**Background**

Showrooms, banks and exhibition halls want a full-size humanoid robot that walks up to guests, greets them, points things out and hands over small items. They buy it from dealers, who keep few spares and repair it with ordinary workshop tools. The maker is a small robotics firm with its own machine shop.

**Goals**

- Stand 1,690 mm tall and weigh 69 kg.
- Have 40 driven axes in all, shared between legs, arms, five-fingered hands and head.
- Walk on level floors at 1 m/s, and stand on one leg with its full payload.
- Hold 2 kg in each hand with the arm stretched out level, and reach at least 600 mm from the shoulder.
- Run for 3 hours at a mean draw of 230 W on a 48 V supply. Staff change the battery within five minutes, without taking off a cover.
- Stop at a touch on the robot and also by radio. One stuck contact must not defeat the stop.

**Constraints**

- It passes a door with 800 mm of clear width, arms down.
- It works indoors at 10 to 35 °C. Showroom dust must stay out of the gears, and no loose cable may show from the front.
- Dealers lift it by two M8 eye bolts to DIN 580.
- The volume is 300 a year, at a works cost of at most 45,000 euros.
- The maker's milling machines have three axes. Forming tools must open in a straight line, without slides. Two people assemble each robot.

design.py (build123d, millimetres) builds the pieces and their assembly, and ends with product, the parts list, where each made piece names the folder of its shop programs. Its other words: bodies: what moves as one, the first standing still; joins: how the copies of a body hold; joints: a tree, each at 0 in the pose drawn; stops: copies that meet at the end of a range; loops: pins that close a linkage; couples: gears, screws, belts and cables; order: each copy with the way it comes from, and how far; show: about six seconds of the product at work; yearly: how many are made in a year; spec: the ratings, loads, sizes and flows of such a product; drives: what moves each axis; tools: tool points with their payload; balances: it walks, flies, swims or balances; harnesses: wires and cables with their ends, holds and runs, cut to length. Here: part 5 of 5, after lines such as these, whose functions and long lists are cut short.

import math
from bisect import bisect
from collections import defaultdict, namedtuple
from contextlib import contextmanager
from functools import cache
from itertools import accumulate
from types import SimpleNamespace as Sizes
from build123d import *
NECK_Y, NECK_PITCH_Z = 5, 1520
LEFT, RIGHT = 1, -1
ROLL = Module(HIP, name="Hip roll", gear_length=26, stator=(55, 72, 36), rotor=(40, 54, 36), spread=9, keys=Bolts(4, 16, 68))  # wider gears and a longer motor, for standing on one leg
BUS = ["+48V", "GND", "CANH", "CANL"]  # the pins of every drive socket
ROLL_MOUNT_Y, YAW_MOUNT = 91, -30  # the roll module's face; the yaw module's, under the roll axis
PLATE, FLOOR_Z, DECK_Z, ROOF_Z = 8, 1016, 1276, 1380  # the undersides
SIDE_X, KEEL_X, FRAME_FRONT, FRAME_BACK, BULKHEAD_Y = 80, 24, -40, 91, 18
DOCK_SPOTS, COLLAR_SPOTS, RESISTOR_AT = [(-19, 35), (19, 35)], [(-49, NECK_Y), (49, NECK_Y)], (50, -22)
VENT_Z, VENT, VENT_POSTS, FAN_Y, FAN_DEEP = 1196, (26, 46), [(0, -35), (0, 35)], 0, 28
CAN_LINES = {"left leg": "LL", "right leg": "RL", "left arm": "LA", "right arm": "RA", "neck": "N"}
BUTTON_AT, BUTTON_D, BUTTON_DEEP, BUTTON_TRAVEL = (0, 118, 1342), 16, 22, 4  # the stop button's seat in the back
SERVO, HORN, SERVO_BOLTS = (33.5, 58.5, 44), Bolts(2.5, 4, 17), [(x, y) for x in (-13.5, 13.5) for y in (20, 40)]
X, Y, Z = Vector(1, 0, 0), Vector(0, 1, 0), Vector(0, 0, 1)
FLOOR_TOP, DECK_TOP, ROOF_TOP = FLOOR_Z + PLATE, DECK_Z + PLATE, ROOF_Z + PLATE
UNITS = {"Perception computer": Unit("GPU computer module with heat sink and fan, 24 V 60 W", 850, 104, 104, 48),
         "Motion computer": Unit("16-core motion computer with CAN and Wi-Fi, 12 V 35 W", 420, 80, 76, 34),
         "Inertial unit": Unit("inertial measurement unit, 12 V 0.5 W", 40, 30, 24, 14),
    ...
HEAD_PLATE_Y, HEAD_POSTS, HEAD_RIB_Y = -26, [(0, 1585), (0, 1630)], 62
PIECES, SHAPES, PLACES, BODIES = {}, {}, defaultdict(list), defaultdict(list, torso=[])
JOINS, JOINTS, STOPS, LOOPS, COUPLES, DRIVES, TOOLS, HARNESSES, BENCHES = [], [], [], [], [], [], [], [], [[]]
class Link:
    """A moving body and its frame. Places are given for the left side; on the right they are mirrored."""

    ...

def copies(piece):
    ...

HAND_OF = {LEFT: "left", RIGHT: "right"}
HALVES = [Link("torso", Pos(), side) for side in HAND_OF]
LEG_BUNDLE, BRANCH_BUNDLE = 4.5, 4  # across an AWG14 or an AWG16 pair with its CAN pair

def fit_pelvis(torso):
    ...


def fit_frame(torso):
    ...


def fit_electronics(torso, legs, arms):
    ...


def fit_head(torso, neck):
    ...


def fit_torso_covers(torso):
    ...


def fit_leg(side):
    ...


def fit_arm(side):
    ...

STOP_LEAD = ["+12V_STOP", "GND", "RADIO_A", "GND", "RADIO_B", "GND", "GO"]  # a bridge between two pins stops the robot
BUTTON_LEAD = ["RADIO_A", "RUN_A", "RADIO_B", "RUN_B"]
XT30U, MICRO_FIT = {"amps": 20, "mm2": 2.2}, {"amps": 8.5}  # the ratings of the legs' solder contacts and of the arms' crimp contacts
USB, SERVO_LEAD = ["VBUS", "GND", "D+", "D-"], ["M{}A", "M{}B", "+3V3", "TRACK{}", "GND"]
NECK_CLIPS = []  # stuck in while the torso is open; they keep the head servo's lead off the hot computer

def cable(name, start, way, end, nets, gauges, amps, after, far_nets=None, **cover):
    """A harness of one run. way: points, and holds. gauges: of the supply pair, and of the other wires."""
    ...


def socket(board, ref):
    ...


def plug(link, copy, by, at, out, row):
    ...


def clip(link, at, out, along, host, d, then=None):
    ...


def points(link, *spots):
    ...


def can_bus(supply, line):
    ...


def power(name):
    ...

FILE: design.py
def wire_torso(torso, legs, arms, after):
    for leg, half in ((leg, Link("torso", Pos(), leg.hip.side)) for leg in legs):
        name, keel, rear = f"{leg.name} leg", f"Keel-{1 + (half.side == RIGHT)}", ROLL_MOUNT_Y - ROLL.rear
        way = [*points(half, (12, -20, 1034), (11, -20, 1008)), clip(half, (KEEL_X, 58, 970), -X, Y, keel, LEG_BUNDLE, X * 60), *points(half, (16, 82, 968), (24, 95, 958)),
               held := clip(half, (39, ROLL_MOUNT_Y, 945), Y, Vector(4, 0, -3) / 5, "Pelvis-1", LEG_BUNDLE), *points(half, (54, 112, 935), (60, rear + 1, 935), (78, rear + 12, 935), (98, rear + 27, 935 - 14 * half.side))]
        cable(f"{name} feed", power(name) | XT30U, way, socket(leg.roll.board, "J1") | XT30U, can_bus(f"DRIVE_{CAN_LINES[name]}", name), (14, 22), 20, held["by"], BUS, cover="ties")
    for arm, half in ((arm, Link("torso", Pos(), arm.yoke.side)) for arm in arms):
        name = f"{arm.name} arm"
        way = [*points(half, (58, -24, 1130), (72, -30, 1190)), held := clip(half, (SIDE_X, -28, 1228), -X, Z, f"Side plate-{1 + (half.side == RIGHT)}", BRANCH_BUNDLE, -Y * half.side * 80),
               *points(half, (60, -24, DECK_Z), (24, -22, 1318))]
        cable(f"{name} feed", power(name), way, socket(arm.pitch.board, "J1"), can_bus(f"DRIVE_{CAN_LINES[name]}", name), (16, 22), 15, held["by"], BUS)
    for k, half in enumerate(HALVES, 1):
        name = f"{HAND_OF[half.side]} fan"
        cable(name, plug(half, f"Fan-{k}", "lead", (SIDE_X + PLATE + 5, FAN_Y - 12, VENT_Z - 20), -Z, Y), points(half, (92, -10, 1135), (72, -10, 1098)), power(name), ["+12V_FAN", "GND"], (26, 26), 0.25, after)
    gpu, cpu = "Perception computer-1", "Motion computer-1"
    dock = {**plug(torso, "Battery dock-1", "lead", (0, 35, DECK_TOP + 6), Z, X), "pitch": 6}
    cable("battery", dock, points(torso, (4, 22, 1314), (20, -4, 1292), (46, -8, 1274), (66, -8, 1250), (66, -16, 1170), (52, -28, 1144)), power("battery"), BUS[1::-1], (12, 12), 27, after)
    cable("braking resistor", {**plug(torso, "Braking resistor-1", "lead", (*RESISTOR_AT, FLOOR_TOP + UNITS["Braking resistor"].high), Z, X), "pitch": 3}, [], power("brake"), ["BRAKE", "DUMP"], (18, 18), 8, after)
    cable("perception supply", power("perception"), points(torso, (14, -20, 1120)), plug(torso, gpu, "Micro-Fit 2x1", (20, -20, 1160), -Z, X), ["+24V_GPU", "GND"], (18, 18), 3.4, after)
    clips = [clip(HALVES[1], (SIDE_X, y, 1228), -X, Z, "Side plate-2", d, Y * 80) for y, d in ((-12, 4), (4, 2.2))]
    clips.append(clip(torso, (-32, -16, FLOOR_TOP), Z, X, "Floor-1", 2.2, -Y * 60))
    clips += [clip(torso, (SIDE_X, 8, 1240), -X, Z, "Side plate-1", 2.2, -Y * 80), clip(torso, (58, 56, DECK_TOP), Z, Y, "Deck-1", 2.2, X * 90)]
    NECK_CLIPS.extend(clip(HALVES[1], (SIDE_X, -20, z), -X, Z, "Side plate-2", 2.2, Y * 80) for z in (1164, 1252))
    after = NECK_CLIPS[-1]["by"]
    cable("stop button", power("button"), [torso.point(72, -6, 1150), clips[3], *points(torso, (64, 4, 1272), (58, 14, 1288)), clips[4], *points(torso, (52, 72, 1320), (24, 74, BUTTON_AT[2]))],
          {**plug(torso, "Stop button-1", "solder", Vector(BUTTON_AT) - Y * BUTTON_DEEP, -Y, X), "pitch": 3}, BUTTON_LEAD, (26, 26), 0.05, after)
    cable("motion computer", power("motion"), [*points(torso, (-56, -24, 1146), (-74, -14, 1185)), clips[0], *points(torso, (-58, -8, 1275), (-32, 4, 1296))],
          plug(torso, cpu, "Micro-Fit 2x6", (-27, 44, 1300), -Y, X), ["+12V_CPU", "GND", *(net for line in CAN_LINES for net in can_bus("", line)[2:])], (20, 26), 3, after)
    cable("Ethernet", plug(torso, gpu, "JST GH 4", (40, 5, 1264), Z, X), points(torso, (36, 12, 1294)),
          plug(torso, cpu, "JST GH 4", (28, 44, 1298), -Y, X), ["TX+", "TX-", "RX+", "RX-"], (28, 28), 0.05, after, cover="twisted")
    cable("inertial unit", power("inertial"), [torso.point(-54, -14, 1046), clips[2], *points(torso, (-8, -16, 1022), (0, -14, 1002), (0, 12, 984))],
          plug(torso, "Inertial unit-1", "JST GH 4", (0, 32, 1002), -Z, X), can_bus("+12V_IMU", "neck"), (28, 28), 0.1, after)
    cable("waist camera", plug(torso, gpu, "JST GH 4", (-8, -25, 1160), -Z, X), points(torso, (0, -29, FLOOR_Z), (0, -22, 940)),
          plug(torso, "Waist camera-1", "JST GH 4", (0, FRAME_FRONT, 920), Y, X), USB, (28, 28), 0.4, after, cover="twisted")
    cable("neck yaw servo", power("neck yaw"), [*points(torso, (-34, -14, 1118), (-70, -6, 1140)), clips[1], *points(torso, (-60, 3, 1275), (-36, -8, 1306))],
          plug(torso, "Neck servo-1", "JST PH 4", (0, 4, ROOF_Z - SERVO[2]), -Z, X), can_bus("+12V_NECK", "neck"), (24, 26), 1, after, cover="ties")


def wire_front(torso, after):
    cable("stop receiver", power("stop"), points(torso, (6, -36, 1144)), plug(torso, "Stop receiver-1", "JST GH 7", (0, -52, 1183), -Z, X), STOP_LEAD, (28, 28), 0.1, after)
    cable("speaker", plug(torso, "Perception computer-1", "JST GH 2", (36, -25, 1160), -Z, X), points(torso, (32, -40, 1112)), plug(torso, "Speaker-1", "JST GH 2", (30, -56, 1067), Z, X),
          ["SPK+", "SPK-"], (26, 26), 0.8, after)
    cable("chest lamp", plug(torso, "Perception computer-1", "JST GH 2", (52, -24, 1230), X, Z), points(torso, (64, -41, 1234)),
          plug(torso, "Chest lamp-1", "JST GH 2", (30, -94.8, 1290), Y, X), ["LAMP", "GND"], (26, 26), 0.45, after)


def wire_shoulder_lamp(half, lamp):
    cable(f"{HAND_OF[half.side]} shoulder lamp", plug(half, lamp, "lead", (112, -59, 1321), Y, Z), points(half, (104, -52, 1300)), plug(half, "Chest lamp-1", "solder", (76, -82.5, 1281), Y, Z),
          ["LAMP", "GND"], (30, 30), 0.06, lamp)


def wire_head(torso, after):
    neck = lambda half: points(half, (8, -18, 1340), (27, 4, 1366), (29, 16, 1386), (16, 24, 1400), (4, 23, 1420), (4, 23, 1436), (6, 36, 1510))
    cable("neck pitch servo", power("neck pitch"), [*points(torso, (-36, -12, 1140), (-66, -20, 1144)), *NECK_CLIPS, torso.point(-54, -18, 1284), *neck(HALVES[1])],
          plug(torso, "Neck servo-2", "JST PH 4", (-6, NECK_Y + SERVO[0] / 2, 1545), Y, X), can_bus("+12V_NECK", "neck"), (24, 26), 1, after)
    cable("display", plug(torso, "Perception computer-1", "USB-C", (2, -20, 1264), Z, X), neck(HALVES[0]) + points(torso, (16, 38, 1570)),
          plug(torso, "Display-1", "USB-C", (23, HEAD_PLATE_Y, 1592), Y, X), [], (), 0, after)
    HARNESSES[-1]["cables"] = [{"kind": "USB cable, 5 Gbit/s, screened, high-flex", "d": 3.2, "from": "a", "to": "b", "amps": 1.8}]
    for name, half, z, hub in (("Lidar", HALVES[0], 1540, 1580), ("Head camera", HALVES[1], 1648, 1615)):
        cable(name.lower(), plug(half, "Display-1", "JST GH 4", (42, -38, hub), X, Z), points(half, (54, -38, (z + hub) / 2)), plug(half, f"{name}-1", "JST GH 4", (UNITS[name].wide / 2, -38, z), X, Z),
              USB, (28, 28), 0.8, after, cover="twisted")


TORSO = Link("torso", Pos())
fit_pelvis(TORSO)
LEGS = [fit_leg(side) for side in HAND_OF]
NECK = fit_frame(TORSO)
ARMS = [fit_arm(side) for side in HAND_OF]
fit_electronics(TORSO, LEGS, ARMS)
fit_head(TORSO, NECK)
fit_torso_covers(TORSO)


def limb(side, axes, *angles):
    return {f"{HAND_OF[side]} {axis}": angle for axis, angle in zip(axes, angles)}


ARM_AXES = ("shoulder pitch", "shoulder roll", "arm twist", "elbow", "forearm twist", "wrist pitch", "wrist bend")
FINGERS = ("index finger", "middle finger", "ring finger", "little finger")
LEG_AXES = ("hip roll", "hip yaw", "hip pitch", "knee", "ankle pitch", "ankle roll")

GREETING = {"neck yaw": 26, "neck pitch": 12, **limb(LEFT, LEG_AXES, 5, 10, 32, 44, -15, 5), **limb(RIGHT, LEG_AXES, 3, 6, -19, -9, -10, 3),
            **limb(LEFT, ARM_AXES, 22, 8, 15, 60, 40, 10, 12), **limb(RIGHT, ARM_AXES, -15, 25, 25, 45, 45, 15, 10),
            **limb(LEFT, FINGERS, 10, 15, 20, 25), **limb(RIGHT, FINGERS, -4, -50, -65, -65)}
SHOW = [{"move": GREETING, "seconds": 5}]

if __name__ == "__main__":
    assembly = Compound(children=[
        *copies("Pelvis"),  # Pelvis
        *copies("Pin 4x10"),  # Pin 4x10
        *copies("Keel"),  # Keel
        *copies("Cap screw M4x16"),  # Cap screw M4x16
        *copies("Hip roll housing"),  # Hip roll housing
        *copies("Hip roll stator"),  # Hip roll stator
        *copies("Hip roll bearing plate"),  # Hip roll bearing plate
        *copies("Hip roll rotor shaft"),  # Hip roll rotor shaft
        *copies("Hip roll rotor"),  # Hip roll rotor
        *copies("Medium stator"),  # Medium stator
        *copies("Hip bearing plate"),  # Hip bearing plate
        *copies("Medium rotor bearing inner ring"),  # Medium rotor bearing inner ring
        *copies("Medium rotor bearing outer ring"),  # Medium rotor bearing outer ring
        *copies("Medium rotor shaft"),  # Medium rotor shaft
        *copies("Medium rotor"),  # Medium rotor
        *copies("Hip roll sun gear"),  # Hip roll sun gear
        *copies("Hip roll ring gear"),  # Hip roll ring gear
        *copies("Hip roll planet carrier"),  # Hip roll planet carrier
        *copies("Hip output bearing inner ring"),  # Hip output bearing inner ring
        *copies("Hip output bearing outer ring"),  # Hip output bearing outer ring
        *copies("Hip output flange"),  # Hip output flange
        *copies("Cap screw M4x12"),  # Cap screw M4x12
        *copies("Hip lock ring"),  # Hip lock ring
        *copies("Hip lip seal"),  # Hip lip seal
        *copies("Pin 6x10"),  # Pin 6x10
        *copies("Grommet 4.5"),  # Grommet 4.5
        *copies("Hip roll cable tube"),  # Hip roll cable tube
        *copies("Medium rotor encoder ring"),  # Medium rotor encoder ring
        *copies("Medium output encoder ring"),  # Medium output encoder ring
        *copies("Medium driver"),  # Medium driver
        *copies("Cap screw M2x6"),  # Cap screw M2x6
        *copies("Medium cover"),  # Medium cover
        *copies("Cap screw M3x8"),  # Cap screw M3x8
        *copies("Hip bracket"),  # Hip bracket
        *copies("Cap screw M5x20"),  # Cap screw M5x20
        *copies("Hip housing"),  # Hip housing
        *copies("Hip yaw sun gear"),  # Hip yaw sun gear
        *copies("Hip ring gear"),  # Hip ring gear
        *copies("Hip yaw planet carrier"),  # Hip yaw planet carrier
        *copies("Medium cable tube"),  # Medium cable tube
        *copies("Left hip yoke"),  # Left hip yoke
        *copies("Cap screw M5x16"),  # Cap screw M5x16
        *copies("Large housing"),  # Large housing
        *copies("Large stator"),  # Large stator
        *copies("Large bearing plate"),  # Large bearing plate
        *copies("Large rotor"),  # Large rotor
        *copies("Large sun gear"),  # Large sun gear
        *copies("Large ring gear"),  # Large ring gear
        *copies("Large planet carrier"),  # Large planet carrier
        *copies("Large output bearing inner ring"),  # Large output bearing inner ring
        *copies("Large output bearing outer ring"),  # Large output bearing outer ring
        *copies("Large output flange"),  # Large output flange
        *copies("Cap screw M5x12"),  # Cap screw M5x12
        *copies("Large lock ring"),  # Large lock ring
        *copies("Countersunk screw M3x10"),  # Countersunk screw M3x10
        *copies("Large lip seal"),  # Large lip seal
        *copies("Large driver"),  # Large driver
        *copies("Large cover"),  # Large cover
        *copies("Cap screw M5x10"),  # Cap screw M5x10
        *copies("Left thigh frame"),  # Left thigh frame
        *copies("Countersunk screw M6x14"),  # Countersunk screw M6x14
        *copies("Cap screw M6x16"),  # Cap screw M6x16
        *copies("Cable clip 4.5"),  # Cable clip 4.5
        *copies("Needle bearing 16"),  # Needle bearing 16
        *copies("Left shin frame"),  # Left shin frame
        *copies("Knee link"),  # Knee link
        *copies("Bush 12x8"),  # Bush 12x8
        *copies("Bush 12x10"),  # Bush 12x10
        *copies("Hardened pin 12x32"),  # Hardened pin 12x32
        *copies("Hardened pin 16x58"),  # Hardened pin 16x58
        *copies("Thrust washer 16"),  # Thrust washer 16
        *copies("Arm housing"),  # Arm housing
        *copies("Arm stator"),  # Arm stator
        *copies("Arm rotor shaft"),  # Arm rotor shaft
        *copies("Arm rotor"),  # Arm rotor
        *copies("Small stator"),  # Small stator
        *copies("Arm bearing plate"),  # Arm bearing plate
        *copies("Small rotor bearing inner ring"),  # Small rotor bearing inner ring
        *copies("Small rotor bearing outer ring"),  # Small rotor bearing outer ring
        *copies("Small rotor shaft"),  # Small rotor shaft
        *copies("Small rotor"),  # Small rotor
        *copies("Arm sun gear"),  # Arm sun gear
        *copies("Arm ring gear"),  # Arm ring gear
        *copies("Arm planet carrier"),  # Arm planet carrier
        *copies("Medium output bearing inner ring"),  # Medium output bearing inner ring
        *copies("Medium output bearing outer ring"),  # Medium output bearing outer ring
        *copies("Arm output flange"),  # Arm output flange
        *copies("Medium lock ring"),  # Medium lock ring
        *copies("Medium lip seal"),  # Medium lip seal
        *copies("Pin 3x10"),  # Pin 3x10
        *copies("Small cable tube"),  # Small cable tube
        *copies("Small rotor encoder ring"),  # Small rotor encoder ring
        *copies("Small output encoder ring"),  # Small output encoder ring
        *copies("Small driver"),  # Small driver
        *copies("Driver thermal pad"),  # Driver thermal pad
        *copies("Small cover"),  # Small cover
        *copies("Ankle crank"),  # Ankle crank
        *copies("Countersunk screw M4x14"),  # Countersunk screw M4x14
        *copies("Left thigh plate"),  # Left thigh plate
        *copies("Knee housing"),  # Knee housing
        *copies("Knee sun gear"),  # Knee sun gear
        *copies("Knee ring gear"),  # Knee ring gear
        *copies("Knee planet carrier"),  # Knee planet carrier
        *copies("Knee output bearing inner ring"),  # Knee output bearing inner ring
        *copies("Knee output bearing outer ring"),  # Knee output bearing outer ring
        *copies("Knee output flange"),  # Knee output flange
        *copies("Knee lock ring"),  # Knee lock ring
        *copies("Knee driver"),  # Knee driver
        *copies("Knee crank"),  # Knee crank
        *copies("Cap screw M6x25"),  # Cap screw M6x25
        *copies("Cable clip 4"),  # Cable clip 4
        *copies("Hip cap"),  # Hip cap
        *copies("Cap screw M3x12"),  # Cap screw M3x12
        *copies("Hip drum"),  # Hip drum
        *copies("Cap screw M3x16"),  # Cap screw M3x16
        *copies("Left calf"),  # Left calf
        *copies("Left shin cover"),  # Left shin cover
        *copies("Tapping screw 2.9x9.5"),  # Tapping screw 2.9x9.5
        *copies("Tapping screw 2.9x16"),  # Tapping screw 2.9x16
        *copies("Ankle block"),  # Ankle block
        *copies("Needle bearing 10"),  # Needle bearing 10
        *copies("Ankle cross"),  # Ankle cross
        *copies("Thrust washer 10"),  # Thrust washer 10
        *copies("Hardened pin 10x64"),  # Hardened pin 10x64
        *copies("Set screw M5x8"),  # Set screw M5x8
        *copies("Foot plate"),  # Foot plate
        *copies("Countersunk screw M6x20"),  # Countersunk screw M6x20
        *copies("Sole"),  # Sole
        *copies("Shoe"),  # Shoe
        *copies("Tapping screw 2.9x13"),  # Tapping screw 2.9x13
        *copies("Heel shaft"),  # Heel shaft
        *copies("Hardened pin 10x52"),  # Hardened pin 10x52
        *copies("Long ankle rod"),  # Long ankle rod
        *copies("Thin nut M8"),  # Thin nut M8
        *copies("Rod end"),  # Rod end
        *copies("Rod end ball"),  # Rod end ball
        *copies("Cap screw M8x25"),  # Cap screw M8x25
        *copies("Cap screw M8x30"),  # Cap screw M8x30
        *copies("Short ankle rod"),  # Short ankle rod
        *copies("Left knee cap"),  # Left knee cap
        *copies("Right knee cap"),  # Right knee cap
        *copies("Left thigh back"),  # Left thigh back
        *copies("Left thigh front"),  # Left thigh front
        *copies("Left hip disc"),  # Left hip disc
        *copies("Right hip yoke"),  # Right hip yoke
        *copies("Right thigh frame"),  # Right thigh frame
        *copies("Right shin frame"),  # Right shin frame
        *copies("Right thigh plate"),  # Right thigh plate
        *copies("Right calf"),  # Right calf
        *copies("Right shin cover"),  # Right shin cover
        *copies("Right thigh back"),  # Right thigh back
        *copies("Right thigh front"),  # Right thigh front
        *copies("Right hip disc"),  # Right hip disc
        *copies("Floor"),  # Floor
        *copies("Inertial unit"),  # Inertial unit
        *copies("Side plate"),  # Side plate
        *copies("Battery guide"),  # Battery guide
        *copies("Countersunk screw M4x20"),  # Countersunk screw M4x20
        *copies("Bulkhead"),  # Bulkhead
        *copies("Fan"),  # Fan
        *copies("Cap screw M3x35"),  # Cap screw M3x35
        *copies("Vent grille"),  # Vent grille
        *copies("Deck"),  # Deck
        *copies("Battery dock"),  # Battery dock
        *copies("Motion computer"),  # Motion computer
        *copies("Roof"),  # Roof
        *copies("Neck servo"),  # Neck servo
        *copies("Servo horn"),  # Servo horn
        *copies("Cap screw M2.5x8"),  # Cap screw M2.5x8
        *copies("Neck bearing inner ring"),  # Neck bearing inner ring
        *copies("Neck bearing outer ring"),  # Neck bearing outer ring
        *copies("Shoulder plate"),  # Shoulder plate
        *copies("Medium housing"),  # Medium housing
        *copies("Medium bearing plate"),  # Medium bearing plate
        *copies("Medium sun gear"),  # Medium sun gear
        *copies("Medium ring gear"),  # Medium ring gear
        *copies("Medium planet carrier"),  # Medium planet carrier
        *copies("Medium output flange"),  # Medium output flange
        *copies("Pin 5x10"),  # Pin 5x10
        *copies("Grommet 3"),  # Grommet 3
        *copies("Shoulder driver"),  # Shoulder driver
        *copies("Shoulder ring"),  # Shoulder ring
        *copies("Shoulder yoke"),  # Shoulder yoke
        *copies("Cap screw M4x35"),  # Cap screw M4x35
        *copies("Grommet 2.6"),  # Grommet 2.6
        *copies("Shoulder drum"),  # Shoulder drum
        *copies("Cap screw M3x6"),  # Cap screw M3x6
        *copies("Shoulder bracket"),  # Shoulder bracket
        *copies("Twist driver"),  # Twist driver
        *copies("Twist cover"),  # Twist cover
        *copies("Cap screw M3x20"),  # Cap screw M3x20
        *copies("Left upper arm frame"),  # Left upper arm frame
        *copies("Small housing"),  # Small housing
        *copies("Small bearing plate"),  # Small bearing plate
        *copies("Small sun gear"),  # Small sun gear
        *copies("Small ring gear"),  # Small ring gear
        *copies("Small planet carrier"),  # Small planet carrier
        *copies("Small output bearing inner ring"),  # Small output bearing inner ring
        *copies("Small output bearing outer ring"),  # Small output bearing outer ring
        *copies("Small output flange"),  # Small output flange
        *copies("Cap screw M2.5x12"),  # Cap screw M2.5x12
        *copies("Small lock ring"),  # Small lock ring
        *copies("Small lip seal"),  # Small lip seal
        *copies("Elbow bracket"),  # Elbow bracket
        *copies("Grommet 2.2"),  # Grommet 2.2
        *copies("Forearm driver"),  # Forearm driver
        *copies("Cuff"),  # Cuff
        *copies("Elbow cover"),  # Elbow cover
        *copies("Elbow cap"),  # Elbow cap
        *copies("Forearm frame"),  # Forearm frame
        *copies("Wrist post"),  # Wrist post
        *copies("Wrist insulator"),  # Wrist insulator
        *copies("Wrist board"),  # Wrist board
        *copies("Left palm"),  # Left palm
        *copies("Finger drive"),  # Finger drive
        *copies("Finger drive rod"),  # Finger drive rod
        *copies("Drive link"),  # Drive link
        *copies("Pin 2x4"),  # Pin 2x4
        *copies("Finger base"),  # Finger base
        *copies("Hinge pin 2x12"),  # Hinge pin 2x12
        *copies("Finger tip"),  # Finger tip
        *copies("Finger link"),  # Finger link
        *copies("Hinge pin 2x8"),  # Hinge pin 2x8
        *copies("Hinge pin 2x14"),  # Hinge pin 2x14
        *copies("Hinge pin 3x75"),  # Hinge pin 3x75
        *copies("Hinge pin 2x75"),  # Hinge pin 2x75
        *copies("Swing drive"),  # Swing drive
        *copies("Swing drive shaft"),  # Swing drive shaft
        *copies("Thumb base"),  # Thumb base
        *copies("Thumb drive"),  # Thumb drive
        *copies("Thumb tip"),  # Thumb tip
        *copies("Hinge pin 3x20"),  # Hinge pin 3x20
        *copies("Hinge pin 3x8"),  # Hinge pin 3x8
        *copies("Hand board"),  # Hand board
        *copies("Left hand cover"),  # Left hand cover
        *copies("Wrist yoke"),  # Wrist yoke
        *copies("Wrist cross"),  # Wrist cross
        *copies("Pin 4x28"),  # Pin 4x28
        *copies("Pin 4x30"),  # Pin 4x30
        *copies("Wrist drive"),  # Wrist drive
        *copies("Wrist drive rod"),  # Wrist drive rod
        *copies("Wrist ball"),  # Wrist ball
        *copies("Left shoulder back"),  # Left shoulder back
        *copies("Left shoulder front"),  # Left shoulder front
        *copies("Left upper arm back"),  # Left upper arm back
        *copies("Left upper arm front"),  # Left upper arm front
        *copies("Forearm back"),  # Forearm back
        *copies("Forearm front"),  # Forearm front
        *copies("Forearm pod"),  # Forearm pod
        *copies("Right upper arm frame"),  # Right upper arm frame
        *copies("Right palm"),  # Right palm
        *copies("Right hand cover"),  # Right hand cover
        *copies("Right shoulder back"),  # Right shoulder back
        *copies("Right shoulder front"),  # Right shoulder front
        *copies("Right upper arm back"),  # Right upper arm back
        *copies("Right upper arm front"),  # Right upper arm front
        *copies("Power board thermal pad"),  # Power board thermal pad
        *copies("Spacer"),  # Spacer
        *copies("Power board"),  # Power board
        *copies("Braking resistor"),  # Braking resistor
        *copies("Perception computer"),  # Perception computer
        *copies("Waist camera"),  # Waist camera
        *copies("Cable clip 2.2"),  # Cable clip 2.2
        *copies("Front plate"),  # Front plate
        *copies("Speaker"),  # Speaker
        *copies("Stop receiver"),  # Stop receiver
        *copies("Collar"),  # Collar
        *copies("Neck fork"),  # Neck fork
        *copies("Cap screw M2.5x25"),  # Cap screw M2.5x25
        *copies("Head frame"),  # Head frame
        *copies("Bush 6x6"),  # Bush 6x6
        *copies("Lidar"),  # Lidar
        *copies("Display"),  # Display
        *copies("Head camera"),  # Head camera
        *copies("Cap screw M2.5x10"),  # Cap screw M2.5x10
        *copies("Pin 6x14"),  # Pin 6x14
        *copies("Visor"),  # Visor
        *copies("Skull"),  # Skull
        *copies("Left ear"),  # Left ear
        *copies("Right ear"),  # Right ear
        *copies("Chest"),  # Chest
        *copies("Light guide"),  # Light guide
        *copies("Chest lamp"),  # Chest lamp
        *copies("Left shoulder bezel"),  # Left shoulder bezel
        *copies("Left shoulder lamp"),  # Left shoulder lamp
        *copies("Right shoulder bezel"),  # Right shoulder bezel
        *copies("Right shoulder lamp"),  # Right shoulder lamp
        *copies("Abdomen"),  # Abdomen
        *copies("Lumbar cover"),  # Lumbar cover
        *copies("Back"),  # Back
        *copies("Stop button"),  # Stop button
        *copies("Stop button head"),  # Stop button head
        *copies("Stop button nut"),  # Stop button nut
        *copies("Battery"),  # Battery
    ])

product = {"name": "Service humanoid robot", "yearly": 300, "pieces": PIECES, "bodies": BODIES, "joins": JOINS, "joints": JOINTS, "stops": STOPS, "loops": LOOPS, "couples": COUPLES,
           "drives": DRIVES, "tools": TOOLS, "balances": True, "harnesses": HARNESSES, "order": BENCHES[0], "show": SHOW,
           "spec": {"grams": 69000, "volts": 48, "watts": 230, "run_hours": 3}}
